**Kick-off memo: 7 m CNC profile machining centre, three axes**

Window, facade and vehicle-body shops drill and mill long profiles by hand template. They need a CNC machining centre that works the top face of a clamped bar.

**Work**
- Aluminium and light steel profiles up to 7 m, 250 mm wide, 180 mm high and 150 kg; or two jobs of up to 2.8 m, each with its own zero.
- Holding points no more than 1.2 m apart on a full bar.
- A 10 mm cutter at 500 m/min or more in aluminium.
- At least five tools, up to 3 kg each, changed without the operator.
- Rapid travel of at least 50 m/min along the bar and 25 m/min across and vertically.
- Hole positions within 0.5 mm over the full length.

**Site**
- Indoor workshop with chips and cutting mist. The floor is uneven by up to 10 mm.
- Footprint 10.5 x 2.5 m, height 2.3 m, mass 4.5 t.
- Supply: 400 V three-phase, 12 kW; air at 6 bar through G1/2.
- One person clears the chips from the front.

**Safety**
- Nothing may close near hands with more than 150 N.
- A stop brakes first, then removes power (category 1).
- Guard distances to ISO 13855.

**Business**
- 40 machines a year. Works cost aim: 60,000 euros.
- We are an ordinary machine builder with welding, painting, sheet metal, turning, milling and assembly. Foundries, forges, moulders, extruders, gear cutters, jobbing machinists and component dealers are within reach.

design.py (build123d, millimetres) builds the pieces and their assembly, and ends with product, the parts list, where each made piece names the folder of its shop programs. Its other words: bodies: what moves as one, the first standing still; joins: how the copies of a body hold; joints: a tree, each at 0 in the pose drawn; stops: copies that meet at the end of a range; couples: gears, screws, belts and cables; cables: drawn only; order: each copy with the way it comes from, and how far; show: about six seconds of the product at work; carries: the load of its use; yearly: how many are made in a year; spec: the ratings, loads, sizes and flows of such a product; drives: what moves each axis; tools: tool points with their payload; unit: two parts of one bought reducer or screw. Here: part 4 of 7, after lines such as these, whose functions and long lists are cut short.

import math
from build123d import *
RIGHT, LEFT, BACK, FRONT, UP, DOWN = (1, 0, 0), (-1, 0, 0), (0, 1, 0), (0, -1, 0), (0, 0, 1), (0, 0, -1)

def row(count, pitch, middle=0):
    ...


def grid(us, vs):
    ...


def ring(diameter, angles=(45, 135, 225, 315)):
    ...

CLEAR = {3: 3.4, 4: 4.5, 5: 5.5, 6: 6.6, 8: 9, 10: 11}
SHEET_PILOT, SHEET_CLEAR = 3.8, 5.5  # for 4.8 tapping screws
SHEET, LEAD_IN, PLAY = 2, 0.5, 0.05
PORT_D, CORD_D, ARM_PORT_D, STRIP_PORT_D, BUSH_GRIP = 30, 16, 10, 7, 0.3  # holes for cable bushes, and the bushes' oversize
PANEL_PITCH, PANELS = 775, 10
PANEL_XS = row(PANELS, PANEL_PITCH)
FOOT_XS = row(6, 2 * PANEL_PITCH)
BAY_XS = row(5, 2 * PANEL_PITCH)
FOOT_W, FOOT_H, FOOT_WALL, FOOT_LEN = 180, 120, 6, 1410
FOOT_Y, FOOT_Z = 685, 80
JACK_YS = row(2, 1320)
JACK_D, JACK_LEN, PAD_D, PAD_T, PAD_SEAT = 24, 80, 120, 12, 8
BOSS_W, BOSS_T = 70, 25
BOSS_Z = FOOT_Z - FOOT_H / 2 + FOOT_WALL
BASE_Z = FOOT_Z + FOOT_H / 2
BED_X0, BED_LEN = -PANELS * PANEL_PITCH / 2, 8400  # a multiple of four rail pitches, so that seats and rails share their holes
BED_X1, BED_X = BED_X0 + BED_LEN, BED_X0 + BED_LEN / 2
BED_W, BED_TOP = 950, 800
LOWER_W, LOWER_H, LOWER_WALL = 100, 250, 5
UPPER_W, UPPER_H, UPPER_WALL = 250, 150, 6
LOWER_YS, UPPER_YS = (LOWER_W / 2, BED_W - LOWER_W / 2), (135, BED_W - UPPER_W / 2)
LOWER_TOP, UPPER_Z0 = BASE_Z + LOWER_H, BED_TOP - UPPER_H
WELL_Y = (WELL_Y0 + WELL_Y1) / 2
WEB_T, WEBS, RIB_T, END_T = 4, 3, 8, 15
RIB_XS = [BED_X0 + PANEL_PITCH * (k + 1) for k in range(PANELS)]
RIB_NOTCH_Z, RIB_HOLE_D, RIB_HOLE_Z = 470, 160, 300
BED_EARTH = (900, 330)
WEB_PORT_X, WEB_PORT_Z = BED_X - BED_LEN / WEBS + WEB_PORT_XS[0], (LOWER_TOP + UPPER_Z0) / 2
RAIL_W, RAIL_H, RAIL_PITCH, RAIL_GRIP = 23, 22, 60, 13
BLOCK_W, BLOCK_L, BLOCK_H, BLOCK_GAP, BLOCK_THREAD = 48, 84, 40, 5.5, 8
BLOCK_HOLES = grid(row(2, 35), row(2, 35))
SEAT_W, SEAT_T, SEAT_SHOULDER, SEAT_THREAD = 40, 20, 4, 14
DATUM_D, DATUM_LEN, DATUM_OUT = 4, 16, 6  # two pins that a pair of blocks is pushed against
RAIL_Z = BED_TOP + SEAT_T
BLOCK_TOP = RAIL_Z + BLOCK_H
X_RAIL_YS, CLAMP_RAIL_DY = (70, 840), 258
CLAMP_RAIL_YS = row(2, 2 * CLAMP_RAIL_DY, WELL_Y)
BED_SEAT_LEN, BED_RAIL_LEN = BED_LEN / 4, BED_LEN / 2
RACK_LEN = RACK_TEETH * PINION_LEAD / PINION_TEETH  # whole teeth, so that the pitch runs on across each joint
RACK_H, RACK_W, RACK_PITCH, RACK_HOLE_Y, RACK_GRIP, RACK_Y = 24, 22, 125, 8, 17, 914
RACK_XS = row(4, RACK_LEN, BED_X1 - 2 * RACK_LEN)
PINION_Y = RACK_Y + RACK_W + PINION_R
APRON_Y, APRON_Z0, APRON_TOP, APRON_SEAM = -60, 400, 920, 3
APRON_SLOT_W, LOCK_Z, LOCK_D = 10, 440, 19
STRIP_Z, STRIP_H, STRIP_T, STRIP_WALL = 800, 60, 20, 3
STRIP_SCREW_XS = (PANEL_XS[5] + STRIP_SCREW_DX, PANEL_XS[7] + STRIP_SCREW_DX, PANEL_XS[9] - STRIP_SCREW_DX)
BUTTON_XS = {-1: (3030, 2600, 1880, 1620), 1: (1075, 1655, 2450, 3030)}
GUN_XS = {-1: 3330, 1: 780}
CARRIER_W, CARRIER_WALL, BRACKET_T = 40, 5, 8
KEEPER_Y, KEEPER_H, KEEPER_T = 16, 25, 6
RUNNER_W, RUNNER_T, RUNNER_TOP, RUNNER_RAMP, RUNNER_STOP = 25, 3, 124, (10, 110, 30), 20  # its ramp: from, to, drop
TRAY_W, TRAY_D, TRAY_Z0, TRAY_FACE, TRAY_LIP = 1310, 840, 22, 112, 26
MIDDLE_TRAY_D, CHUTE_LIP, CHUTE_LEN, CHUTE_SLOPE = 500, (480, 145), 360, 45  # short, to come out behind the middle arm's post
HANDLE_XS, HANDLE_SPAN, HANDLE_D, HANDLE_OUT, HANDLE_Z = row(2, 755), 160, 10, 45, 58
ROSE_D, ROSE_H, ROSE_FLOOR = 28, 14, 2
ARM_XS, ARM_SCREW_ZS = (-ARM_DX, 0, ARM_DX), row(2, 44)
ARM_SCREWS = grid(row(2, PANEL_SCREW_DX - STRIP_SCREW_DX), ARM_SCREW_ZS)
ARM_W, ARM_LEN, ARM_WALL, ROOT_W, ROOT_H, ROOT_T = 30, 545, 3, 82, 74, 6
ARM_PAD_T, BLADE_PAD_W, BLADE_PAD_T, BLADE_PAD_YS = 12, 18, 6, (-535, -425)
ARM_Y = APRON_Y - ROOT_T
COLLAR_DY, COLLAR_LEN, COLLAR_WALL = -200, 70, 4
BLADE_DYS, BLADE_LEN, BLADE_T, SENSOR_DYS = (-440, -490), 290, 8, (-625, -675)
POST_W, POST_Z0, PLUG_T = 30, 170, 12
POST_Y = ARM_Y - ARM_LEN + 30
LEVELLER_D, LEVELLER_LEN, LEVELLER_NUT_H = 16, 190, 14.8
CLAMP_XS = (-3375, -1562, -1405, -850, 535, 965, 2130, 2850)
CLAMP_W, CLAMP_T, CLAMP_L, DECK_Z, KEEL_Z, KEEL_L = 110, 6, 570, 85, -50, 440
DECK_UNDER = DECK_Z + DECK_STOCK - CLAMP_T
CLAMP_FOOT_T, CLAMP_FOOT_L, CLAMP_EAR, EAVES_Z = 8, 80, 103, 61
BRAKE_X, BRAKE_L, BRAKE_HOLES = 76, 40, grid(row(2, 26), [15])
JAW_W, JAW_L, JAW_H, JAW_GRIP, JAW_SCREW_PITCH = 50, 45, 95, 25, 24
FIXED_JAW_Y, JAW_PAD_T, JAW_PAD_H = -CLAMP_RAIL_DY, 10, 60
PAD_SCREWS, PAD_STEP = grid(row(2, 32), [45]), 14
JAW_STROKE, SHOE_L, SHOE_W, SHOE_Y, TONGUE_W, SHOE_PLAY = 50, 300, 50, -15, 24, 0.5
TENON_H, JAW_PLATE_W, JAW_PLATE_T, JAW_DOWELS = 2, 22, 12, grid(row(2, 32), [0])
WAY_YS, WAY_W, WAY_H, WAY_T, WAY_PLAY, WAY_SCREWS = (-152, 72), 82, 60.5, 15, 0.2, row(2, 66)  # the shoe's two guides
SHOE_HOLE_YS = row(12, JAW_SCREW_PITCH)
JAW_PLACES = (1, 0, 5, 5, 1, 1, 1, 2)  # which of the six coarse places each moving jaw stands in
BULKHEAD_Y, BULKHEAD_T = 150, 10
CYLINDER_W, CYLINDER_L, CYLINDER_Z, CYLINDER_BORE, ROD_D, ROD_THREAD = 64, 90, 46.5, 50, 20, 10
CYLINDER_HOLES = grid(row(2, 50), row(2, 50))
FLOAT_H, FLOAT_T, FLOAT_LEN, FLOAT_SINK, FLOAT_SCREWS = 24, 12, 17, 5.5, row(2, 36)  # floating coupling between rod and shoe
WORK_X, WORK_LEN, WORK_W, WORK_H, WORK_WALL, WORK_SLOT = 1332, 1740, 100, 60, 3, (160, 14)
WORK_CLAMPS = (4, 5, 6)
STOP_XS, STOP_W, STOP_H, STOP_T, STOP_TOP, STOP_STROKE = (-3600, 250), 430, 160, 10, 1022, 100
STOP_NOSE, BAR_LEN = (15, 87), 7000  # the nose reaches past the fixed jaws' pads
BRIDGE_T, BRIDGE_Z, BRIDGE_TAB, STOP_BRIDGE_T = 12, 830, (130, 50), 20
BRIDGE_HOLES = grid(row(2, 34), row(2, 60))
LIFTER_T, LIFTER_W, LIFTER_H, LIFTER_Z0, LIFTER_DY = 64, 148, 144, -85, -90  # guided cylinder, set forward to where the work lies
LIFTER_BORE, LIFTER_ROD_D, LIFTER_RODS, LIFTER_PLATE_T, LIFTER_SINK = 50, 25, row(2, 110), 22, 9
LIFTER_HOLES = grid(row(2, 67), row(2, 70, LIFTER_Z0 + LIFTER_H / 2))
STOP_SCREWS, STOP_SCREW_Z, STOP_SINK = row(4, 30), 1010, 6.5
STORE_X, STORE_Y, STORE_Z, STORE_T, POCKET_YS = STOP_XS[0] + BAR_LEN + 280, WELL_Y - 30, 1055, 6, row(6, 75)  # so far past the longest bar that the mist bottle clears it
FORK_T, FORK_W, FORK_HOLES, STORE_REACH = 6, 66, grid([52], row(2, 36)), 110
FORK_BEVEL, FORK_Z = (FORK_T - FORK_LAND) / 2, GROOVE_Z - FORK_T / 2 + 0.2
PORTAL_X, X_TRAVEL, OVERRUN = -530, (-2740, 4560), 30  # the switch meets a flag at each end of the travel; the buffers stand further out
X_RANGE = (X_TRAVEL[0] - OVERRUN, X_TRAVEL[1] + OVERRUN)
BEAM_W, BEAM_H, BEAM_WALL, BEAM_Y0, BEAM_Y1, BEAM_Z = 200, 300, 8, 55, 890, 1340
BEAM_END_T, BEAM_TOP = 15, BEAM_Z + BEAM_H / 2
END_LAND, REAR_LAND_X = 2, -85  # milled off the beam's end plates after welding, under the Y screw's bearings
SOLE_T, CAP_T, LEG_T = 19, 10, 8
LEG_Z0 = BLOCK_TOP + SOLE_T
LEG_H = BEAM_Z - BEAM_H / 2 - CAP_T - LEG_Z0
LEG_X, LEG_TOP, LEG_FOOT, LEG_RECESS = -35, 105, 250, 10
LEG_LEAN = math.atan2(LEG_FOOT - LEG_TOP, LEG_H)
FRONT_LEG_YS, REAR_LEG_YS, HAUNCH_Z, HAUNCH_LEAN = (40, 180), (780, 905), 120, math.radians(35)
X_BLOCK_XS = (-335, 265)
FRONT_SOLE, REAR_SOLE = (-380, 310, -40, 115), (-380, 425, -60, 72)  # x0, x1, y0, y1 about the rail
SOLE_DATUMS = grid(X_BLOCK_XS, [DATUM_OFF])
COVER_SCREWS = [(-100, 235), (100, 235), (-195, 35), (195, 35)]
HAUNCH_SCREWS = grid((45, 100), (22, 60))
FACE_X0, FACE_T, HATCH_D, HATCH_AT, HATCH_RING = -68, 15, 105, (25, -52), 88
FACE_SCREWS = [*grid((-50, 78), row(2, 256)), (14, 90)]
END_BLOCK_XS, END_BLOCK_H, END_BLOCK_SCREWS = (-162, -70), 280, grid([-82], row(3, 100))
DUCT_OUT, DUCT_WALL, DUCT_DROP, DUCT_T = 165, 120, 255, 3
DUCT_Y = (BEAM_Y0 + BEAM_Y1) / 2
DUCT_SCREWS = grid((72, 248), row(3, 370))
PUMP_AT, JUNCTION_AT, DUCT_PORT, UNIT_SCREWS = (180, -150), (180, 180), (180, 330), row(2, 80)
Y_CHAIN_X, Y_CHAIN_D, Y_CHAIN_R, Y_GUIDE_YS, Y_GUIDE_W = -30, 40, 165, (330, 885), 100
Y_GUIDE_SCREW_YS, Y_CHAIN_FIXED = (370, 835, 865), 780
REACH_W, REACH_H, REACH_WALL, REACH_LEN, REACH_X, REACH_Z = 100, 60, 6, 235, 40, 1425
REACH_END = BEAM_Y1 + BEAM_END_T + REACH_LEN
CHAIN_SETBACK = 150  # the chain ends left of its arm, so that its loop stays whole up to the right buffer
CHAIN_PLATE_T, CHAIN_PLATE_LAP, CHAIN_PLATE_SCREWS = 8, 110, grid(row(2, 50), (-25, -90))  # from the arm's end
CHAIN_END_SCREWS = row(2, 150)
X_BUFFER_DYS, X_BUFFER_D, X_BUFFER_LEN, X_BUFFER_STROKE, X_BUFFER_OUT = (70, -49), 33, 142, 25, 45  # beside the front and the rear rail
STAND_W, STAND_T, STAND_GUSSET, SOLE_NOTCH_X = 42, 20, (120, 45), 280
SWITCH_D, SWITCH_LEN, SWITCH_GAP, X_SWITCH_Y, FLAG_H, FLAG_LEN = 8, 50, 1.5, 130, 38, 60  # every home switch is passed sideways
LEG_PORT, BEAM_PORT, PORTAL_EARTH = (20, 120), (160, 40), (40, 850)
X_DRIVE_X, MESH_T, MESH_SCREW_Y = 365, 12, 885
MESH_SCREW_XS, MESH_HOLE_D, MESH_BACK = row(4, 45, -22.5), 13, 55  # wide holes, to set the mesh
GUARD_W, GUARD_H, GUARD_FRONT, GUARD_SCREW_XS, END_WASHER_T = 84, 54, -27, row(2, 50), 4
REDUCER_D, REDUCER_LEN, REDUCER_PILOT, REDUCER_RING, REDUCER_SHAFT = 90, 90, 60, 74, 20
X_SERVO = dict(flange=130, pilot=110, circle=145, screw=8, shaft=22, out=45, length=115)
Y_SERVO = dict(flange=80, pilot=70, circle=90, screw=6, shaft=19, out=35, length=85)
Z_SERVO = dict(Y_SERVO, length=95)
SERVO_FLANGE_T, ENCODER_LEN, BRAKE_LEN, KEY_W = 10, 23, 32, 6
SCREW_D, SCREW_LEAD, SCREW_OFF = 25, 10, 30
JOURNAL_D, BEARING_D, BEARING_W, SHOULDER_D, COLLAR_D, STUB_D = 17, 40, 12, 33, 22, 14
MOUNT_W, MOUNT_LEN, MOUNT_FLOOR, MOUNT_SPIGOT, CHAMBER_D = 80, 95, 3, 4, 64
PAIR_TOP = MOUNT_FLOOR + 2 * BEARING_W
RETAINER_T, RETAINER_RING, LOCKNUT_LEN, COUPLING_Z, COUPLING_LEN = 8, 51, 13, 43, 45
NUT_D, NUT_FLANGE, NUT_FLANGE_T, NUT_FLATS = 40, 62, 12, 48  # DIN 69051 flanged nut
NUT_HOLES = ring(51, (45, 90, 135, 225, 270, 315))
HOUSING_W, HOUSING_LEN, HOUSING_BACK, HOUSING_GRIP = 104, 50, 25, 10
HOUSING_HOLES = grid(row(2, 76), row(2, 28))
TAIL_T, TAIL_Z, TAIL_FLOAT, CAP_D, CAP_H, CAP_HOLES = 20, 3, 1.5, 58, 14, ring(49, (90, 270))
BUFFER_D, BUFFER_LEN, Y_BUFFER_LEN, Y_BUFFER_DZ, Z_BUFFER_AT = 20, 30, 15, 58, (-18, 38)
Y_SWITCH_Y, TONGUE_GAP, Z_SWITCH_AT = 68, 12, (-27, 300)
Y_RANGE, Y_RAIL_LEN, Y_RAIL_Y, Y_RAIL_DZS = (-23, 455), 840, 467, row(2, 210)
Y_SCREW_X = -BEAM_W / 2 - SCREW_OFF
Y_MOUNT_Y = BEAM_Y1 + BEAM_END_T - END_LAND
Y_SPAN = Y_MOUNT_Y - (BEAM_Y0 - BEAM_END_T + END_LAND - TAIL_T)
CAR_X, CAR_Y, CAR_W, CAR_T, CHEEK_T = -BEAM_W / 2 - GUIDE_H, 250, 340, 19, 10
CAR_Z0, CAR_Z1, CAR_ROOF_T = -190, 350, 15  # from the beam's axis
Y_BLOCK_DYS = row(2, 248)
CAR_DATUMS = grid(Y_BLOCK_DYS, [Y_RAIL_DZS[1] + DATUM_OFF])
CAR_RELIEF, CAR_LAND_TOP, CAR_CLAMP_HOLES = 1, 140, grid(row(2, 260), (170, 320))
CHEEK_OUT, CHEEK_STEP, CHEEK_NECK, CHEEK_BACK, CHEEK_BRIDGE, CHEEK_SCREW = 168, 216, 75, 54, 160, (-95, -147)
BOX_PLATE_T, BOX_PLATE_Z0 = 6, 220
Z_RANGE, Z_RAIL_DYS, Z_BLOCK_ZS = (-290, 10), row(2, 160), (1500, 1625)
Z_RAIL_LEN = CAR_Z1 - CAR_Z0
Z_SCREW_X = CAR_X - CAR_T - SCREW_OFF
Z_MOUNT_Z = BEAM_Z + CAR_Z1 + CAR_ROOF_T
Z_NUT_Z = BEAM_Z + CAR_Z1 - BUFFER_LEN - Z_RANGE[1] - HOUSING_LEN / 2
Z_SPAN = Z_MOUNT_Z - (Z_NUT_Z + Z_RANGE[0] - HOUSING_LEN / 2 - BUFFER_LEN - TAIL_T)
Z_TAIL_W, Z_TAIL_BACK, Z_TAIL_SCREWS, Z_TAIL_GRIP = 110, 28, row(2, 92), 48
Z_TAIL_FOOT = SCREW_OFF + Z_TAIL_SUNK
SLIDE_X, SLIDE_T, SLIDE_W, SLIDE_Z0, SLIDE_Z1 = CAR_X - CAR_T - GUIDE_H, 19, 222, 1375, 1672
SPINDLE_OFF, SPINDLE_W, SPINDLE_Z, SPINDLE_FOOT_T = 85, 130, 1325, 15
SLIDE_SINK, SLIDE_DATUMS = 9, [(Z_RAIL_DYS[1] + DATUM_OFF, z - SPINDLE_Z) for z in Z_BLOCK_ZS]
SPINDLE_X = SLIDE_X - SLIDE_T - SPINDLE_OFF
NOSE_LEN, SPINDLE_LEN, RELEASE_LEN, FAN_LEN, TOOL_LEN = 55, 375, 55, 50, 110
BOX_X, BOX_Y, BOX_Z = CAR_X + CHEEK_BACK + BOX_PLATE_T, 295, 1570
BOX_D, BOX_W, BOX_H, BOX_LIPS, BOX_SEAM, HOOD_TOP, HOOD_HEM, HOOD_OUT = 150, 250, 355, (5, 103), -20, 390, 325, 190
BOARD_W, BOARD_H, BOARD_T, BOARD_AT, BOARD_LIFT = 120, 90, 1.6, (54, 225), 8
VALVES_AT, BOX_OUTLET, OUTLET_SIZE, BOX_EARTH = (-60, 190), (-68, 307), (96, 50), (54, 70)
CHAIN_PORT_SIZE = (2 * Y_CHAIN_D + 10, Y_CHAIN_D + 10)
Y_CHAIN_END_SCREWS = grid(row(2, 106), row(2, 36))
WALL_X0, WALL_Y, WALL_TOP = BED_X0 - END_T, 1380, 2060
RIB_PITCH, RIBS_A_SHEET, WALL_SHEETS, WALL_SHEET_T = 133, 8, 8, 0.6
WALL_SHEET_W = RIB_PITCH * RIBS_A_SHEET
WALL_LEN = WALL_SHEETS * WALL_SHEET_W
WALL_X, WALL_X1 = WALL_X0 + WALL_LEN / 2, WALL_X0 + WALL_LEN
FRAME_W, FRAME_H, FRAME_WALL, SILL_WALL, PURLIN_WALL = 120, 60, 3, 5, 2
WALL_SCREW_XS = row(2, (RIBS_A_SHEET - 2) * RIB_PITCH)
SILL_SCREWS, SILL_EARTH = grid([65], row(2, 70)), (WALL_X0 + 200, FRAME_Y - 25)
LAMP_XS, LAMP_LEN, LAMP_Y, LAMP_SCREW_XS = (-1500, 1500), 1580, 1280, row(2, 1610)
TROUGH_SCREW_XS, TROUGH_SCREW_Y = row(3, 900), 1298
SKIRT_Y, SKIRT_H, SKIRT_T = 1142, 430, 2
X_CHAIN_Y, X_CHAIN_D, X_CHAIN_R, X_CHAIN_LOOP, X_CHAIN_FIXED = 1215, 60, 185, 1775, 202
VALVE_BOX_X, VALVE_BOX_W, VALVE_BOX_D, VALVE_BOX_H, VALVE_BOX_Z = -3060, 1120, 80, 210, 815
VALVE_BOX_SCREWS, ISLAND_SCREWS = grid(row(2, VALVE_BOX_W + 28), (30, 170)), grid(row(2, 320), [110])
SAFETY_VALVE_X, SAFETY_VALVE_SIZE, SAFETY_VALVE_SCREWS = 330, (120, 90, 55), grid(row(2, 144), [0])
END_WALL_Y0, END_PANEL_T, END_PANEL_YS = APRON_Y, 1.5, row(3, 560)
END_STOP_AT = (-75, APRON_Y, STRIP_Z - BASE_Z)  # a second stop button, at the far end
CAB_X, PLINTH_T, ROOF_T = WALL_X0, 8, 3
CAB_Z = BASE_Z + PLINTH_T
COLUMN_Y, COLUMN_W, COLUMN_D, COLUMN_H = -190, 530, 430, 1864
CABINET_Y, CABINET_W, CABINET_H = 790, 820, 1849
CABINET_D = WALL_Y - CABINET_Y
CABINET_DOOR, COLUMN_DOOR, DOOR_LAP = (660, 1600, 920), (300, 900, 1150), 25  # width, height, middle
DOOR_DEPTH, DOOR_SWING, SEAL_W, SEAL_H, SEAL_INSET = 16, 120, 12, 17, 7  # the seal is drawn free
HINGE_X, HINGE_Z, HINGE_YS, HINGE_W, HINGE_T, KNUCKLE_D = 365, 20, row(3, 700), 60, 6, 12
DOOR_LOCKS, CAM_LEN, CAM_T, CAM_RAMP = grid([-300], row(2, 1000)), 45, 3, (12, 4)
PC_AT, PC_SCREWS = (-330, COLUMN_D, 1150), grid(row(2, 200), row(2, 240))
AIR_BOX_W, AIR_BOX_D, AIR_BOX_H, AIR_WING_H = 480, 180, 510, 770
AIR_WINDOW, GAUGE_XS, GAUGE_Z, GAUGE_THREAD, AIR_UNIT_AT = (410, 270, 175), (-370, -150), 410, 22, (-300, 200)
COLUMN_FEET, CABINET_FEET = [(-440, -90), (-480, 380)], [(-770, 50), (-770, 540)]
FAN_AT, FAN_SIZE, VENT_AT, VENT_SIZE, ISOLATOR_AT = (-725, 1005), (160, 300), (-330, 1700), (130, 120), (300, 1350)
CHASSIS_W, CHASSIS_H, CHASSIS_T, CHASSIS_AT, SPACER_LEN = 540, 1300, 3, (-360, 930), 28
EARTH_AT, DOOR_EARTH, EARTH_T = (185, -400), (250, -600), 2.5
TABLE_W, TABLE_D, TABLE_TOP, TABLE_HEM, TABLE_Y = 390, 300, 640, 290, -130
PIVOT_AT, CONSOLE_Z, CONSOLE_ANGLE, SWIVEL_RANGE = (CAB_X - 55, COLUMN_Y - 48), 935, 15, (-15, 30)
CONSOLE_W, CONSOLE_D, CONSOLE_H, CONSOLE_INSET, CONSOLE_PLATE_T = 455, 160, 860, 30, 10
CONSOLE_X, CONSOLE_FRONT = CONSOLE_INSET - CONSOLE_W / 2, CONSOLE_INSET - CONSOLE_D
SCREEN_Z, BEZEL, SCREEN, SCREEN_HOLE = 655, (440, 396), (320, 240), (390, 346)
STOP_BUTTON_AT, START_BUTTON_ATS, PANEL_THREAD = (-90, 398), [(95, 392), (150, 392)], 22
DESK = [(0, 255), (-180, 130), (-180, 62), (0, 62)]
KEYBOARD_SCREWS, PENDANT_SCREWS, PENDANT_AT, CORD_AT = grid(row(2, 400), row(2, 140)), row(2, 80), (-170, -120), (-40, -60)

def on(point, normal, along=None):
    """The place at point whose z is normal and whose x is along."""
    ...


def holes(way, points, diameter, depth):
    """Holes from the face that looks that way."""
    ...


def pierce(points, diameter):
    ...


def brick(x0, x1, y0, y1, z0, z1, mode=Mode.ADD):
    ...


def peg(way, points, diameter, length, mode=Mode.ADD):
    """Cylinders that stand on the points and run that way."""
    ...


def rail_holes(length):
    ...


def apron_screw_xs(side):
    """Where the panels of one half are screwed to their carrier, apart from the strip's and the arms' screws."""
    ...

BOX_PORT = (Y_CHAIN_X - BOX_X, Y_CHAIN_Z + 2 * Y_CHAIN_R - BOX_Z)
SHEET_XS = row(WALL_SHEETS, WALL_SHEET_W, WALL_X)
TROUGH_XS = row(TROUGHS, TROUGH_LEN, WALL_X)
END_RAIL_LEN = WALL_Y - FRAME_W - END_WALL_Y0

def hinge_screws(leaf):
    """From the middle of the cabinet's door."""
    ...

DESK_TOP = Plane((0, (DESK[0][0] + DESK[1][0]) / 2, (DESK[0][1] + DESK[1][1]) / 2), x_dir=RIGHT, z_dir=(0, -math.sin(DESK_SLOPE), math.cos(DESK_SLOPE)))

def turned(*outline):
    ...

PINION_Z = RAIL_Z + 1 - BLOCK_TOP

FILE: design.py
def make_arm_plug():
    """Three soft ribs grip the tube's raw bore."""
    width, height = ARM_W - 2 * ARM_WALL, STRIP_H - 2 * ARM_WALL
    with BuildPart() as plug:
        with BuildSketch():
            RectangleRounded(ARM_W, STRIP_H, 2 * ARM_WALL)
        extrude(amount=5)
        with BuildSketch():
            RectangleRounded(width - 2, height - 2, ARM_WALL - 1)
        extrude(amount=-15)
        for z in row(3, 4, -8):
            with BuildSketch(Plane.XY.offset(z)):
                RectangleRounded(width + 2 * BUSH_GRIP, height + 2 * BUSH_GRIP, ARM_WALL + BUSH_GRIP)
            extrude(amount=-1.5)
    return plug.part


def make_handle_rose():
    return turned((CLEAR[5], 0), (ROSE_D, 0), (ROSE_D, 3), (HANDLE_D + 5, ROSE_H), (HANDLE_D + 0.3, ROSE_H), (HANDLE_D + 0.3, ROSE_FLOOR), (CLEAR[5], ROSE_FLOOR))


def make_wall_sheet():
    face = [(-WALL_SHEET_W / 2, 0), *((x + dx, y) for x in row(RIBS_A_SHEET, RIB_PITCH) for dx, y in ((-20, 0), (-10, 18), (10, 18), (20, 0))), (WALL_SHEET_W / 2, 0)]
    with BuildPart() as sheet:
        with BuildSketch(Plane.XY.offset(10)):
            Polygon(*face, *[(x, y + WALL_SHEET_T) for x, y in face[::-1]], align=None)
        extrude(amount=WALL_TOP - BASE_Z - 20)
        holes(FRONT, [(x, 0, z) for x in WALL_SCREW_XS for z in (FRAME_H / 2, WALL_TOP - BASE_Z - FRAME_H / 2)], SHEET_CLEAR, 2)
    return sheet.part


def make_lamp():
    half = LAMP_LEN / 2
    with BuildPart() as lamp:
        brick(-half, half, -35, 35, -44, 0)
        brick(-half - 28, half + 28, -14, 14, -3, 0)
        for s in (-1, 1):
            brick(s * (half - 20) - 20, s * (half - 20) + 20, -30, 22, -98, -44)
        holes(UP, [(x, 0, 0) for x in LAMP_SCREW_XS], CLEAR[5], 3)
    return lamp.part


def make_lamp_tube():
    with BuildPart() as tube:
        peg(RIGHT, [(40 - LAMP_LEN / 2, -4, -74)], 38, LAMP_LEN - 80)
    return tube.part


ANCHOR_XS = (TROUGH_XS[1] + TROUGH_SCREW_XS[-1], TROUGH_XS[2] + TROUGH_SCREW_XS[0])


def make_chain_end():
    with BuildPart() as end:
        brick(-25, 45, -86, 86, 0, 3)
        brick(-25, 45, -X_CHAIN_D - 6, X_CHAIN_D + 6, 0, X_CHAIN_D + 10)
        brick(-25, 45, -X_CHAIN_D - 1, X_CHAIN_D + 1, 3, X_CHAIN_D + 5, Mode.SUBTRACT)
        holes(UP, [(0, y, 3) for y in CHAIN_END_SCREWS], CLEAR[6], 3)
    return end.part


def make_chain_anchor():
    x0, x1, y = ANCHOR_XS[0] - X_CHAIN_FIXED, ANCHOR_XS[1] - X_CHAIN_FIXED, TROUGH_SCREW_Y - X_CHAIN_Y
    with BuildPart() as anchor:
        brick(x0 - 15, x1 + 15, X_CHAIN_D + 1, y + 12, 0, 3)
        brick(-35, 35, -X_CHAIN_D - 6, X_CHAIN_D + 6, 0, X_CHAIN_D + 7)
        brick(-35, 35, -X_CHAIN_D - 1, X_CHAIN_D + 1, 0, X_CHAIN_D + 2, Mode.SUBTRACT)
        holes(UP, [(x, y, 3) for x in (x0, x1)], CLEAR[5], 3)
    return anchor.part


def make_y_chain_anchor():
    half, tabs = Y_CHAIN_D + 5, [y - Y_CHAIN_FIXED for y in Y_GUIDE_SCREW_YS[1:]]
    with BuildPart() as anchor:
        brick(-half, half, 0, tabs[-1] + 15, 0, 3)
        brick(-half, half, 0, 40, 0, Y_CHAIN_D + 8)
        brick(4 - half, half - 4, 0, 40, 3, Y_CHAIN_D + 4, Mode.SUBTRACT)
        holes(UP, [(0, tab, 3) for tab in tabs], CLEAR[5], 3)
    return anchor.part


def make_y_chain_end():
    """Its flange carries the chain, and its lip lines the opening."""
    width, height = CHAIN_PORT_SIZE
    with BuildPart() as end:
        with BuildSketch():
            RectangleRounded(width + 30, height + 10, 5)
            pierce(Y_CHAIN_END_SCREWS, SHEET_CLEAR)
        extrude(amount=3)
        with BuildSketch(Plane.XY.offset(-4)):
            RectangleRounded(width - 1, height - 1, 6)
        extrude(amount=34)
        brick(-Y_CHAIN_D - 1, Y_CHAIN_D + 1, -Y_CHAIN_D / 2 - 1, Y_CHAIN_D / 2 + 1, -4, 30, Mode.SUBTRACT)
    return end.part


def make_pin(diameter, length, lead=0.6):
    return turned((0, 0), (diameter - 2 * lead, 0), (diameter, lead), (diameter, length - lead), (diameter - 2 * lead, length), (0, length))


# ---------------------------------------------------------------- Where every copy stands

def at(frames, *places):
    """Each place in each frame."""
    return [frame * place for frame in (frames if isinstance(frames, list) else [frames]) for place in places or [Location()]]


def heads(frames, way, points):
    """Screws whose heads look that way."""
    return at(frames, *[on(p, way) for p in points])


def level(points, z):
    return [(x, y, z) for x, y in points]


WORLD, FLIP, ABOUT = Location(), Rot(180, 0, 0), Rot(0, 0, 180)
FEET = [Pos(x, FOOT_Y, FOOT_Z) for x in FOOT_XS]
JACKS = [Pos(x, FOOT_Y + y, 0) for x in FOOT_XS for y in JACK_YS]
BED_HALVES = row(2, BED_LEN / 2, BED_X)
BED_RUNS = [Pos(0, y, 0) * (ABOUT if y > WELL_Y else WORLD) for y in (*X_RAIL_YS, *CLAMP_RAIL_YS)]
BED_RAILS = [Pos(x, 0, RAIL_Z) * run for run in BED_RUNS for x in BED_HALVES]
RACKS = [Pos(x, RACK_Y, RAIL_Z) for x in RACK_XS]
TRAYS = [Pos(x, 0, TRAY_Z0) for x in sorted(BAY_XS, key=lambda x: x == 0)]  # the middle one last
RUNNERS = at(TRAYS, *[Pos(x, 0, RUNNER_TOP - TRAY_Z0) for x in row(2, 2 * PANEL_PITCH - FOOT_W - RUNNER_W)])
LOCKS = [on((x, 0, LOCK_Z), FRONT) for x in PANEL_XS]
STRIP = Pos(0, APRON_Y - STRIP_T / 2, STRIP_Z)
CLAMP_BUTTONS = [on((s * x, APRON_Y - STRIP_T, STRIP_Z), FRONT) for s in (-1, 1) for x in BUTTON_XS[s]]
GUNS = [STRIP * Pos(s * x, 0, -STRIP_H / 2) for s, x in GUN_XS.items()]
ARMS = [Pos(x, ARM_Y, STRIP_Z) for x in ARM_XS]
BLADES = at(ARMS, Pos(0, BLADE_DYS[0], STRIP_H / 2 + BLADE_PAD_T))
SENSORS = at(ARMS, Pos(0, sum(SENSOR_DYS) / 2, STRIP_H / 2 + BLADE_PAD_T + BLADE_T))
SENSOR_SCREWS = grid([0], row(2, SENSOR_DYS[0] - SENSOR_DYS[1]))
X_BUFFER_ENDS = [Pos(PORTAL_X + X_RANGE[0] + FRONT_SOLE[0], 0, 0), Pos(PORTAL_X + X_RANGE[1] + SOLE_NOTCH_X, 0, 0)]
STANDS = [end * Pos(0, rail + dy, BED_TOP) * turn * Pos(-X_BUFFER_OUT, 0, 0) for end, turn in zip(X_BUFFER_ENDS, (WORLD, ABOUT)) for rail, dy in zip(X_RAIL_YS, X_BUFFER_DYS)]
X_BUFFERS = heads(STANDS, RIGHT, [(X_BUFFER_OUT, 0, BLOCK_TOP + SOLE_T / 2 - BED_TOP)])

CLAMPS = [Pos(x, WELL_Y, BLOCK_TOP) for x in CLAMP_XS]
FIXED_FACE = FIXED_JAW_Y + JAW_L / 2 + JAW_PAD_T
JAW_YS = [(SHOE_HOLE_YS[2 * k] + SHOE_HOLE_YS[2 * k + 1]) / 2 for k in JAW_PLACES]
CLOSED = [SHOE_Y + y - JAW_L / 2 - JAW_PAD_T - FIXED_FACE - WORK_W if k in WORK_CLAMPS else 0 for k, y in enumerate(JAW_YS)]
SHOES = [clamp * Pos(0, SHOE_Y - closed, DECK_Z) for clamp, closed in zip(CLAMPS, CLOSED)]
JAWS = [*at(CLAMPS, Pos(0, FIXED_JAW_Y, DECK_Z)), *(shoe * Pos(0, y, SHOE_PLAY) * ABOUT for shoe, y in zip(SHOES, JAW_YS))]
JAW_PADS = at(JAWS, on((0, JAW_L / 2, PAD_SCREWS[0][1]), BACK))
CYLINDERS = at(CLAMPS, Pos(0, BULKHEAD_Y + BULKHEAD_T, CYLINDER_Z))
FLOATS = heads(SHOES, BACK, [(0, SHOE_L / 2, CYLINDER_Z - DECK_Z)])
STOP_BRIDGES = [Pos(x - STOP_T - LIFTER_T - 2, WELL_Y, BRIDGE_Z) for x in STOP_XS]
LIFTERS = at(STOP_BRIDGES, Pos(0, LIFTER_DY, 0))
STOP_PLATES = [Pos(x, WELL_Y, STOP_TOP) for x in STOP_XS]
STORE = Pos(STORE_X + STORE_REACH, WELL_Y, BRIDGE_Z) * ABOUT
POCKETS = [Pos(STORE_X, STORE_Y + y, STORE_Z) for y in POCKET_YS]
FORKS = at(POCKETS, Pos(0, 0, FORK_Z))

PORTAL = Pos(PORTAL_X, 0, 0)
SOLES = [PORTAL * Pos(0, y, BLOCK_TOP) for y in X_RAIL_YS]
BEAM = PORTAL * Pos(0, 0, BEAM_Z)
FACE = BEAM * Pos(0, BEAM_Y0 - BEAM_END_T, 0)
HATCH = FACE * on((HATCH_AT[0], -FACE_T, HATCH_AT[1]), FRONT)
DUCT_LID = PORTAL * Pos(0, DUCT_Y, BEAM_TOP)
CHAIN_PLATE = PORTAL * Pos(REACH_X, REACH_END, REACH_Z + REACH_H / 2)
CHAIN_END = CHAIN_PLATE * Pos(-CHAIN_SETBACK, X_CHAIN_Y - REACH_END, CHAIN_PLATE_T)
X_DRIVE = PORTAL * Pos(X_DRIVE_X, PINION_Y, BLOCK_TOP)
X_MOTOR = X_DRIVE * Pos(0, 0, REDUCER_LEN)
Y_SEATS = [BEAM * on((-BEAM_W / 2, Y_RAIL_Y, z), LEFT, FRONT) for z in Y_RAIL_DZS]
Y_DRIVE = BEAM * on((Y_SCREW_X, Y_MOUNT_Y, 0), BACK, LEFT)
CARRIAGE = BEAM * Pos(CAR_X, CAR_Y, 0)

Z_SEATS = [CARRIAGE * on((-CAR_T, y, (CAR_Z0 + CAR_Z1) / 2), LEFT, DOWN if y > 0 else UP) for y in Z_RAIL_DYS]
Z_DRIVE = PORTAL * on((Z_SCREW_X, CAR_Y, Z_MOUNT_Z), UP, LEFT)
DRIVES = [Y_DRIVE, Z_DRIVE]
MOTORS = at(DRIVES, Pos(0, 0, MOUNT_LEN))
TAILS = [Y_DRIVE * Pos(0, 0, -Y_SPAN), Z_DRIVE * Pos(0, 0, -Z_SPAN)]
NUTS = [Y_DRIVE * Pos(0, 0, CAR_Y - Y_MOUNT_Y), Z_DRIVE * Pos(0, 0, Z_NUT_Z - Z_MOUNT_Z)]
SLIDE = PORTAL * Pos(SLIDE_X, CAR_Y, SPINDLE_Z)
SPINDLE = PORTAL * Pos(SPINDLE_X, CAR_Y, SPINDLE_Z)
BOX = PORTAL * Pos(BOX_X, BOX_Y, BOX_Z)
BOARD = BOX * on((0, *BOARD_AT), RIGHT, UP)
VALVES = BOX * on((SHEET, *VALVES_AT), RIGHT)
Y_CHAIN_END = BOX * on((BOX_PORT[0], -BOX_W / 2, BOX_PORT[1]), FRONT)

WALL_HALVES = [Pos(x, 0, 0) for x in row(2, WALL_LEN / 2, WALL_X)]
WALL_SHEET_PLACES = [Pos(x, WALL_Y, BASE_Z) for x in SHEET_XS]
LAMPS = [Pos(x, LAMP_Y, WALL_TOP - FRAME_H) for x in LAMP_XS]
VALVE_BOX = Pos(VALVE_BOX_X, SKIRT_Y, VALVE_BOX_Z)
SAFETY_VALVE = VALVE_BOX * on((SAFETY_VALVE_X, 0, ISLAND_SCREWS[0][1]), FRONT)
END_WALL = Pos(WALL_X1 - FRAME_H / 2, END_WALL_Y0 + END_RAIL_LEN / 2, 0)
END_POST = Pos(WALL_X1 - FRAME_H / 2, END_WALL_Y0 + FRAME_H / 2, 0)
END_COVER = Pos(BED_X1 + END_T, 0, BASE_Z)
CABINET, COLUMN = Pos(CAB_X, CABINET_Y, CAB_Z), Pos(CAB_X, COLUMN_Y, CAB_Z)
CABINET_HATCH = CABINET * on((-CABINET_W / 2, CABINET_D, CABINET_DOOR[2]), BACK, LEFT)
COLUMN_HATCH = COLUMN * on((-COLUMN_W, COLUMN_D / 2, COLUMN_DOOR[2]), LEFT, FRONT)
HINGES = at(CABINET_HATCH, *[Pos(HINGE_X, y, HINGE_Z) for y in HINGE_YS])
HINGE_SEATS = [*heads(CABINET_HATCH, UP, level(hinge_screws("fixed"), 0)), *heads(CABINET_HATCH, UP, level(hinge_screws("moving"), DOOR_DEPTH))]
CABINET_LOCKS = heads(CABINET_HATCH, UP, level(DOOR_LOCKS, DOOR_DEPTH))
PC = COLUMN * on(PC_AT, FRONT) * Pos(0, 0, SHEET)
CHASSIS = CABINET * on((CHASSIS_AT[0], SHEET + SPACER_LEN, CHASSIS_AT[1]), BACK, LEFT)
FAN, VENT = (CABINET * on((x, 0, z), FRONT) for x, z in (FAN_AT, VENT_AT))
ISOLATOR = CABINET * on((-CABINET_W, *ISOLATOR_AT), LEFT, FRONT)
AIR_UNIT = COLUMN * on((AIR_UNIT_AT[0], 0, AIR_UNIT_AT[1]), FRONT)
GAUGES = [COLUMN * on((x, -AIR_BOX_D, GAUGE_Z), FRONT) for x in GAUGE_XS]
PIVOT = Pos(*PIVOT_AT, CONSOLE_Z)
PIVOT_ENDS = [PIVOT * FLIP, PIVOT * Pos(0, 0, CONSOLE_H)]
CONSOLE = PIVOT * Rot(0, 0, CONSOLE_ANGLE)
SHELL = CONSOLE * Pos(CONSOLE_X, CONSOLE_FRONT, 0)
MONITOR = SHELL * on((0, 0, SCREEN_Z), FRONT)
CONSOLE_BUTTONS = [SHELL * on((x, 0, z), FRONT) for x, z in (STOP_BUTTON_AT, *START_BUTTON_ATS)]
STOP_BUTTONS = [CONSOLE_BUTTONS[0], END_COVER * on(END_STOP_AT, FRONT)]
KEYBOARD, PENDANT = SHELL * Location(DESK_TOP), SHELL * on((*PENDANT_AT, DESK[-1][1]), DOWN)
TABLE_LEG = Pos(CAB_X - COLUMN_W - TABLE_W + POST_W, TABLE_Y - TABLE_D / 2 + 25, 0)
FOOT_PLUGS = [Pos(0, POST_Y, POST_Z0), END_POST * Pos(0, 0, BASE_Z), TABLE_LEG * Pos(0, 0, POST_Z0)]
FOOT_SEATS = [*at(FOOT_PLUGS, Pos(0, 0, -PLUG_T)), *at(COLUMN, *[Pos(x, y, -PLINTH_T) for x, y in COLUMN_FEET]), *at(CABINET, *[Pos(x, y, -PLINTH_T) for x, y in CABINET_FEET])]
SWITCH_SEATS = [SOLES[0] * Pos(LEG_X, X_SWITCH_Y - X_RAIL_YS[0], SOLE_T), BEAM * on((-BEAM_W / 2, Y_SWITCH_Y, -Y_BUFFER_DZ), LEFT), CARRIAGE * on((CAR_RELIEF, *Z_SWITCH_AT), RIGHT)]
SWITCHES = [SWITCH_SEATS[0] * Pos(0, 0, BED_TOP + FLAG_H + SWITCH_GAP - LEG_Z0), SWITCH_SEATS[1] * Pos(0, 0, TONGUE_GAP - SWITCH_GAP) * FLIP,
            SWITCH_SEATS[2] * Pos(0, 0, HOUSING_BACK + SWITCH_GAP - SCREW_OFF - CAR_T - CAR_RELIEF)]
# Chassis, cabinet door, cabinet and bed, rear wall, portal, carriage
EARTHS = [CHASSIS * Pos(*EARTH_AT, CHASSIS_T), CABINET_HATCH * on((*DOOR_EARTH, DOOR_DEPTH - SHEET), DOWN, LEFT), on((CAB_X - SHEET, *BED_EARTH), LEFT, FRONT),
          on((*SILL_EARTH, BASE_Z + FRAME_H), UP, BACK), PORTAL * Pos(*PORTAL_EARTH, BEAM_TOP), BOX * on((SHEET, *BOX_EARTH), RIGHT)]


def leg_sides(y):
    """The two leaning side plates of a leg whose front is at y."""
    inset = LEG_FOOT - LEG_RECESS / math.cos(LEG_LEAN) - 2 * math.tan(LEG_LEAN)
    return [PORTAL * on((LEG_X + s * inset, y, LEG_Z0 + 2), (math.cos(LEG_LEAN), 0, s * math.sin(LEG_LEAN)), BACK) for s in (-1, 1)]


PLACES = {
    "Foot tube": FEET,
    "Foot boss": at(JACKS, Pos(0, 0, BOSS_Z)),
    "Foot pad": JACKS,
    "Jack screw": at(JACKS, Pos(0, 0, PAD_SEAT)),
    "Jack nut": at(JACKS, Pos(0, 0, BOSS_Z + BOSS_T)),
    "Lower beam": [Pos(x, y, BASE_Z + LOWER_H / 2) for y in LOWER_YS for x in BED_HALVES],
    "Upper beam": [Pos(x, y, BED_TOP - UPPER_H / 2) for y in UPPER_YS for x in BED_HALVES],
    "Bed web": [Pos(x, y, LOWER_TOP) for y in LOWER_YS for x in row(WEBS, BED_LEN / WEBS, BED_X)],
    "Bed rib": [Pos(x, 0, BASE_Z) for x in RIB_XS],
    "Bed end": [Pos(x, 0, BASE_Z) for x in (BED_X0 - END_T, BED_X1)],
    "Bed seat": [Pos(x, 0, BED_TOP) * run for run in BED_RUNS for x in row(4, BED_SEAT_LEN, BED_X)],
    "Rack seat": at(RACKS, Pos(0, 0, -SEAT_T)),
    "Buffer stand": STANDS,
    "Stand gusset": STANDS,
    "X buffer": X_BUFFERS,
    "Buffer nut": at(X_BUFFERS, Pos(0, 0, -X_BUFFER_OUT - STAND_T) * FLIP),
    "Home flag": [Pos(PORTAL_X + end + LEG_X, X_SWITCH_Y, BED_TOP) * turn for end, turn in zip(X_TRAVEL, (WORLD, ABOUT))],
    "Stop bridge": STOP_BRIDGES,
    "Bridge": [Pos(STOP_XS[0] + BAR_LEN, WELL_Y, BRIDGE_Z), STORE],
    "Hose tray": [Pos(x + PANEL_PITCH / 2, WELL_Y, RIB_NOTCH_Z) for x in RIB_XS[:-1]],
    "Web bush": [on((WEB_PORT_X, y + s * WEB_T / 2, WEB_PORT_Z), (0, s, 0)) for s, y in zip((-1, 1), LOWER_YS)],
    "Chip chute": [Pos(x, *CHUTE_LIP) * Rot(CHUTE_SLOPE, 0, 0) for x in row(2, PANEL_PITCH)],
    "Tray runner": RUNNERS[:-2],
    "Middle runner": RUNNERS[-2:],
    "Chip tray": TRAYS[:-1],
    "Middle tray": TRAYS[-1:],
    "Handle rose": heads(TRAYS, FRONT, [(x + dx, 0, HANDLE_Z) for x in HANDLE_XS for dx in row(2, HANDLE_SPAN)]),
    "Tray handle": at(TRAYS, *[Pos(x, -ROSE_FLOOR, HANDLE_Z) for x in HANDLE_XS]),
    "Handle screw": heads(TRAYS, BACK, [(x + dx, SHEET, HANDLE_Z) for x in HANDLE_XS for dx in row(2, HANDLE_SPAN)]),
    "Bed rail": BED_RAILS,
    "Bed rail screw": at(BED_RAILS, *[Pos(x, 0, RAIL_GRIP) for x in rail_holes(BED_RAIL_LEN)]),
    "Rail cover": BED_RAILS,
    "Rack": RACKS,
    "Rack screw": at(RACKS, *[Pos(x, RACK_HOLE_Y, RACK_GRIP) for x in row(round(RACK_LEN / RACK_PITCH), RACK_PITCH)]),

    "Apron bracket": [Pos(x, UPPER_YS[0] - UPPER_W / 2, STRIP_Z - CARRIER_W / 2) for x in PANEL_XS],
    "Apron carrier": at(Pos(0, APRON_Y + SHEET + CARRIER_W / 2, STRIP_Z), Rot(0, 180, 0), WORLD),
    "Arm pad": at(ARMS, Pos(0, ROOT_T + SHEET, 0)),
    "Arm gusset": [Pos(x, UPPER_YS[0] - UPPER_W / 2, STRIP_Z) for x in ARM_XS],
    "Lock keeper": [Pos(x, KEEPER_Y, LOWER_TOP) for x in PANEL_XS],
    "Apron panel": [Pos(x, 0, APRON_Z0) for x in PANEL_XS],
    "Panel lock": LOCKS,
    "Lock cam": LOCKS,
    "Panel screw": heads(WORLD, FRONT, [(x, APRON_Y, STRIP_Z) for s in (-1, 1) for x in apron_screw_xs(s)]),
    "Left strip": [STRIP],
    "Right strip": [STRIP],
    "Strip screw": heads(WORLD, FRONT, [(s * x, APRON_Y - STRIP_WALL, STRIP_Z) for s in (-1, 1) for x in STRIP_SCREW_XS]),
    "Clamp button": at(CLAMP_BUTTONS, Pos(0, 0, 1)),
    "Button plate": CLAMP_BUTTONS,
    "Strip nut": at(CLAMP_BUTTONS, Pos(0, 0, -STRIP_WALL) * FLIP),
    "Blow gun": GUNS,
    "Gun screw": heads(GUNS, DOWN, [(0, 0, -4)]),
    "Arm root": at(ARMS, Pos(0, ROOT_T, 0)),
    "Arm": ARMS,
    "Arm screw": heads(ARMS, FRONT, [(x, 0, z) for x, z in ARM_SCREWS]),
    "Arm collar": at(ARMS, Pos(0, COLLAR_DY, COLLAR_WALL - 5)),
    "Collar screw": heads(ARMS, UP, [(0, COLLAR_DY, STRIP_H / 2 + COLLAR_WALL)]),
    "Blade pad": at(ARMS, Pos(0, 0, STRIP_H / 2)),
    "Arm blade": BLADES,
    "Blade knob": at(BLADES, Pos(0, 0, BLADE_T)),
    "Blade screw": at(BLADES, Pos(0, BLADE_DYS[1] - BLADE_DYS[0], BLADE_T)),
    "Arm plug": heads(ARMS, FRONT, [(0, -ARM_LEN, 0)]),
    "Light barrier": SENSORS[::2],
    "Reflector": SENSORS[1:2],
    "Sensor screw": heads(SENSORS, DOWN, level(SENSOR_SCREWS, -BLADE_T)),
    "Arm post": [Pos(0, POST_Y, POST_Z0)],
    "Foot plug": FOOT_PLUGS,
    "Levelling foot": [Pos(seat.position.X, seat.position.Y, 0) for seat in FOOT_SEATS],
    "Foot nut": at(FOOT_SEATS, Pos(0, 0, -LEVELLER_NUT_H)),

    "Clamp block": at(CLAMPS, *[Pos(0, s * CLAMP_RAIL_DY, -BLOCK_H) for s in (-1, 1)]),
    "Rail brake": at(CLAMPS, Pos(BRAKE_X, CLAMP_RAIL_DY, -BLOCK_H)),
    "Clamp body": CLAMPS,
    "Clamp side": at(CLAMPS, Pos(-CLAMP_W / 2, 0, 0)),
    "Clamp foot": at(CLAMPS, Pos(0, -CLAMP_RAIL_DY, 0)),
    "Brake foot": at(CLAMPS, Pos(0, CLAMP_RAIL_DY, 0)),
    "Clamp bulkhead": at(CYLINDERS, Pos(0, -BULKHEAD_T, 0)),
    "Jaw plate": at(CLAMPS, Pos(0, FIXED_JAW_Y, DECK_UNDER)),
    "Jaw dowel": at(CLAMPS, *[Pos(x, FIXED_JAW_Y + y, DECK_UNDER) for x, y in JAW_DOWELS]),
    "Shoe guide": at(CLAMPS, *[Pos(0, y, DECK_Z) for y in WAY_YS]),
    "Shoe guide screw": heads(CLAMPS, DOWN, level(grid(WAY_SCREWS, WAY_YS), DECK_UNDER - WAY_H)),
    "Fixed jaw": JAWS[:len(CLAMPS)],
    "Clamp screw": heads(CLAMPS, UP, level([*((x, s * CLAMP_RAIL_DY + y) for s in (-1, 1) for x, y in BLOCK_HOLES), *((BRAKE_X + x, CLAMP_RAIL_DY + y) for x, y in BRAKE_HOLES)], CLAMP_FOOT_T)),
    "Clamp cylinder": CYLINDERS,
    "Clamp piston": [cylinder * Pos(0, -closed, 0) for cylinder, closed in zip(CYLINDERS, CLOSED)],
    "Cylinder screw": heads(CYLINDERS, BACK, [(x, CYLINDER_L, z) for x, z in CYLINDER_HOLES]),
    "Jaw shoe": SHOES,
    "Rod coupling": FLOATS,
    "Rod coupling screw": heads(FLOATS, UP, [(x, 0, FLOAT_T - FLOAT_SINK) for x in FLOAT_SCREWS]),
    "Moving jaw": JAWS[len(CLAMPS):],
    "Jaw screw": heads(JAWS, UP, [(0, y, JAW_GRIP) for y in row(2, JAW_SCREW_PITCH)]),
    "Jaw pad": JAW_PADS,
    "Pad screw": heads(JAW_PADS, UP, [(x, 0, JAW_PAD_T - 6) for x, _ in PAD_SCREWS]),
    "Workpiece": [Pos(WORK_X, WELL_Y + FIXED_FACE, BLOCK_TOP + DECK_Z)],
    "Stop cylinder": LIFTERS,
    "Stop rods": LIFTERS,
    "Stop cylinder screw": heads(LIFTERS, RIGHT, [(LIFTER_T - LIFTER_SINK, y, z) for y, z in LIFTER_HOLES]),
    "Stop plate": STOP_PLATES,
    "Stop screw": heads(STOP_PLATES, RIGHT, [(-STOP_SINK, LIFTER_DY + y, STOP_SCREW_Z - STOP_TOP) for y in STOP_SCREWS]),
    "Tool rack": [STORE],
    "Tool rack screw": heads(STORE, RIGHT, [(STORE_T, y, z) for y, z in BRIDGE_HOLES]),
    "Tool fork": FORKS,
    "Fork screw": heads(FORKS, UP, level(FORK_HOLES, FORK_T)),
    "Tool holder": [SPINDLE, *POCKETS[1:]],
    "Cutter": at([SPINDLE, *POCKETS[1:]], Pos(0, 0, -TOOL_LEN)),

    "X block": at(SOLES, *[Pos(x, 0, -BLOCK_H) for x in X_BLOCK_XS]),
    "Front sole": SOLES[:1],
    "Rear sole": SOLES[1:],
    "Sole screw": heads(SOLES, UP, [(block + x, y, SOLE_T) for block in X_BLOCK_XS for x, y in BLOCK_HOLES]),
    "Leg face": [PORTAL * Pos(LEG_X, FRONT_LEG_YS[0], LEG_Z0)],
    "Leg back": [PORTAL * Pos(LEG_X, FRONT_LEG_YS[1], LEG_Z0)],
    "Leg side": leg_sides(FRONT_LEG_YS[0]),
    "Leg cover": [PORTAL * Pos(LEG_X, FRONT_LEG_YS[0], LEG_Z0)],
    "Leg cover screw": heads(PORTAL * Pos(LEG_X, FRONT_LEG_YS[0], LEG_Z0), FRONT, [(x, -SHEET, z) for x, z in COVER_SCREWS]),
    "Haunch": [PORTAL * Pos(LEG_X, REAR_LEG_YS[0], LEG_Z0)],
    "Haunch side": leg_sides(REAR_LEG_YS[0]),
    "Haunch screw": [screw for side, s in zip(leg_sides(REAR_LEG_YS[0]), (-1, 1)) for screw in heads(side, (0, 0, s), level(HAUNCH_SCREWS, s * LEG_T / 2))],
    "Wing": [PORTAL * Pos(LEG_X, REAR_LEG_YS[1], LEG_Z0)],
    "Front cap": [PORTAL * Pos(0, FRONT_LEG_YS[1], LEG_Z0 + LEG_H)],
    "Rear cap": [PORTAL * Pos(0, REAR_LEG_YS[1], LEG_Z0 + LEG_H)],
    "Portal beam": [BEAM * Pos(0, DUCT_Y, 0)],
    "Beam front": [BEAM * Pos(0, BEAM_Y0, 0)],
    "Beam rear": [BEAM * Pos(0, BEAM_Y1, 0)],
    "Beam face": [FACE],
    "Face screw": heads(FACE, FRONT, [(x, 8.5 - FACE_T, z) for x, z in FACE_SCREWS]),
    "Hatch": [HATCH],
    "Hatch screw": heads(HATCH, UP, level(ring(HATCH_RING, (90, 210, 330)), 6)),
    "Duct": [DUCT_LID * Pos(BEAM_W / 2, 0, 0)],
    "Duct end": at(DUCT_LID, *[Pos(BEAM_W / 2, y, 0) for y in row(2, BEAM_Y1 - BEAM_Y0 - DUCT_T)]),
    "Duct nut": heads(DUCT_LID, DOWN, level(DUCT_SCREWS[3:], -DUCT_T)),
    "Duct lid": [DUCT_LID],
    "Duct screw": heads(DUCT_LID, UP, level(DUCT_SCREWS[:3], SHEET)),
    "Duct lip screw": heads(DUCT_LID, UP, level(DUCT_SCREWS[3:], SHEET)),
    "Grease pump": [DUCT_LID * on((*PUMP_AT, 0), DOWN)],
    "Junction box": [DUCT_LID * on((*JUNCTION_AT, 0), DOWN)],
    "Duct unit screw": heads(DUCT_LID, UP, [(x, y + dy, SHEET) for x, y in (PUMP_AT, JUNCTION_AT) for dy in UNIT_SCREWS]),
    "Chain guide": [PORTAL * Pos(Y_CHAIN_X, Y_GUIDE_YS[0], BEAM_TOP)],
    "Y chain anchor": [PORTAL * Pos(Y_CHAIN_X, Y_CHAIN_FIXED, BEAM_TOP + SHEET)],
    "Guide screw": heads(PORTAL, UP, [(Y_CHAIN_X, y, BEAM_TOP + SHEET + 3 * (y > Y_CHAIN_FIXED)) for y in Y_GUIDE_SCREW_YS]),
    "Chain arm": [PORTAL * Pos(REACH_X, BEAM_Y1 + BEAM_END_T, REACH_Z)],
    "Chain plate": [CHAIN_PLATE],
    "Chain plate screw": heads(CHAIN_PLATE, UP, level(CHAIN_PLATE_SCREWS, CHAIN_PLATE_T)),
    "Chain end": [CHAIN_END],
    "Chain end screw": heads(CHAIN_END, UP, [(0, y, 3) for y in CHAIN_END_SCREWS]),
    "Home switch": SWITCHES,
    "Datum pin": [*heads(SOLES[1], DOWN, level(SOLE_DATUMS, DATUM_LEN - DATUM_OUT)),
                  *(pin for frame, places in ((CARRIAGE, CAR_DATUMS), (SLIDE, SLIDE_DATUMS)) for pin in heads(frame, RIGHT, [(DATUM_OUT - DATUM_LEN, y, z) for y, z in places]))],
    "Switch nut": SWITCH_SEATS,

    "Mesh plate": [X_DRIVE],
    "Mesh washer": heads(X_DRIVE, UP, [(x, MESH_SCREW_Y - PINION_Y, SOLE_T) for x in MESH_SCREW_XS]),
    "Mesh screw": heads(X_DRIVE, UP, [(x, MESH_SCREW_Y - PINION_Y, SOLE_T + 2) for x in MESH_SCREW_XS]),
    "Pinion guard": [X_DRIVE],
    "Guard screw": heads(X_DRIVE, BACK, [(x, MESH_BACK + SHEET, -MESH_T / 2) for x in GUARD_SCREW_XS]),
    "Reducer case": [X_DRIVE],
    "Reducer input": [X_DRIVE],
    "Reducer output": [X_DRIVE],
    "Reducer screw": heads(X_DRIVE, DOWN, level(ring(REDUCER_RING), 6.5 - MESH_T)),
    "Pinion": [X_DRIVE * Pos(0, 0, PINION_Z)],
    "Pinion washer": [X_DRIVE * Pos(0, 0, PINION_Z - END_WASHER_T)],
    "Pinion screw": heads(X_DRIVE, DOWN, [(0, 0, PINION_Z - END_WASHER_T)]),
    "X motor": [X_MOTOR],
    "X rotor": [X_MOTOR],
    "X encoder": [X_MOTOR * Pos(0, 0, X_SERVO["length"])],
    "X motor screw": heads(X_MOTOR, UP, level(ring(X_SERVO["circle"]), SERVO_FLANGE_T)),

    "Y seat": Y_SEATS,
    "Y rail": at(Y_SEATS, Pos(0, 0, SEAT_T)),
    "Y rail screw": at(Y_SEATS, *[Pos(x, 0, SEAT_T + RAIL_GRIP) for x in rail_holes(Y_RAIL_LEN)]),
    "Y block": at(Y_SEATS, *[Pos(Y_RAIL_Y - CAR_Y - dy, 0, SEAT_T) for dy in Y_BLOCK_DYS]),
    "Y ball screw": [Y_DRIVE],
    "Z ball screw": [Z_DRIVE],
    "Y ball nut": [NUTS[0] * Pos(0, 0, -HOUSING_LEN / 2)],
    "Z ball nut": [NUTS[1] * Pos(0, 0, -HOUSING_LEN / 2)],
    "Nut housing": NUTS,
    "Nut screw": heads(NUTS, DOWN, level(NUT_HOLES, -HOUSING_LEN / 2 - NUT_FLANGE_T)),
    "Housing screw": heads(NUTS, RIGHT, [(SCREW_OFF + HOUSING_GRIP, y, z) for y, z in HOUSING_HOLES]),
    "Motor bracket": DRIVES,
    "Thrust inner ring": at(DRIVES, *[Pos(0, 0, MOUNT_FLOOR + k * BEARING_W) for k in (0, 1)]),
    "Thrust outer ring": at(DRIVES, *[Pos(0, 0, MOUNT_FLOOR + k * BEARING_W) for k in (0, 1)]),
    "Retainer": at(DRIVES, Pos(0, 0, PAIR_TOP)),
    "Retainer screw": heads(DRIVES, UP, level(ring(RETAINER_RING), PAIR_TOP + RETAINER_T)),
    "Locknut": at(DRIVES, Pos(0, 0, PAIR_TOP)),
    "Coupling": at(DRIVES, Pos(0, 0, COUPLING_Z)),
    "Y motor": MOTORS[:1],
    "Y rotor": MOTORS[:1],
    "Y encoder": [MOTORS[0] * Pos(0, 0, Y_SERVO["length"])],
    "Z motor": MOTORS[1:],
    "Z rotor": MOTORS[1:],
    "Z brake": [MOTORS[1] * Pos(0, 0, Z_SERVO["length"])],
    "Z encoder": [MOTORS[1] * Pos(0, 0, Z_SERVO["length"] + BRAKE_LEN)],
    "Motor screw": heads(MOTORS, UP, level(ring(Y_SERVO["circle"]), SERVO_FLANGE_T)),
    "Y tail block": TAILS[:1],
    "Y tail screw": heads(TAILS[0], DOWN, [(Y_SCREW_X - x, z, 8.5) for x, z in END_BLOCK_SCREWS]),
    "Z tail block": TAILS[1:],

    "Z tail screw": heads(TAILS[1], RIGHT, [(Z_TAIL_GRIP - Z_TAIL_FOOT, y, TAIL_T / 2) for y in Z_TAIL_SCREWS]),
    "Tail inner ring": at(TAILS, Pos(0, 0, TAIL_Z)),
    "Tail outer ring": at(TAILS, Pos(0, 0, TAIL_Z)),
    "Bearing cap": TAILS,
    "Cap screw": heads(TAILS, DOWN, level(CAP_HOLES, -CAP_H)),
    "Y buffer": [TAILS[0] * Pos(0, Y_BUFFER_DZ, TAIL_T), Y_DRIVE * Pos(0, Y_BUFFER_DZ, END_LAND - BEAM_END_T) * FLIP],
    "Buffer": [TAILS[1] * Pos(*Z_BUFFER_AT, TAIL_T), Z_DRIVE * Pos(*Z_BUFFER_AT, -CAR_ROOF_T) * FLIP],

    "Carriage plate": [CARRIAGE],
    "Carriage screw": heads(CARRIAGE, LEFT, [(-CAR_T, dy + y, dz + z) for dy in Y_BLOCK_DYS for dz in Y_RAIL_DZS for y, z in BLOCK_HOLES]),
    "Cheek": at(CARRIAGE, *[Pos(0, y, 0) for y in row(2, CAR_W - CHEEK_T)]),
    "Cheek screw": [CARRIAGE * on((CHEEK_SCREW[0], s * CAR_W / 2, CHEEK_SCREW[1]), (0, s, 0)) for s in (-1, 1)],
    "Carriage roof": [Z_DRIVE],
    "Box plate": [CARRIAGE * Pos(CHEEK_BACK + BOX_PLATE_T, 0, BOX_PLATE_Z0)],
    "Z seat": Z_SEATS,
    "Z rail": at(Z_SEATS, Pos(0, 0, SEAT_T)),
    "Z rail screw": at(Z_SEATS, *[Pos(x, 0, SEAT_T + RAIL_GRIP) for x in rail_holes(Z_RAIL_LEN)]),
    "Z block": [PORTAL * on((SLIDE_X + BLOCK_H, CAR_Y + y, z), LEFT, UP) for y in Z_RAIL_DYS for z in Z_BLOCK_ZS],
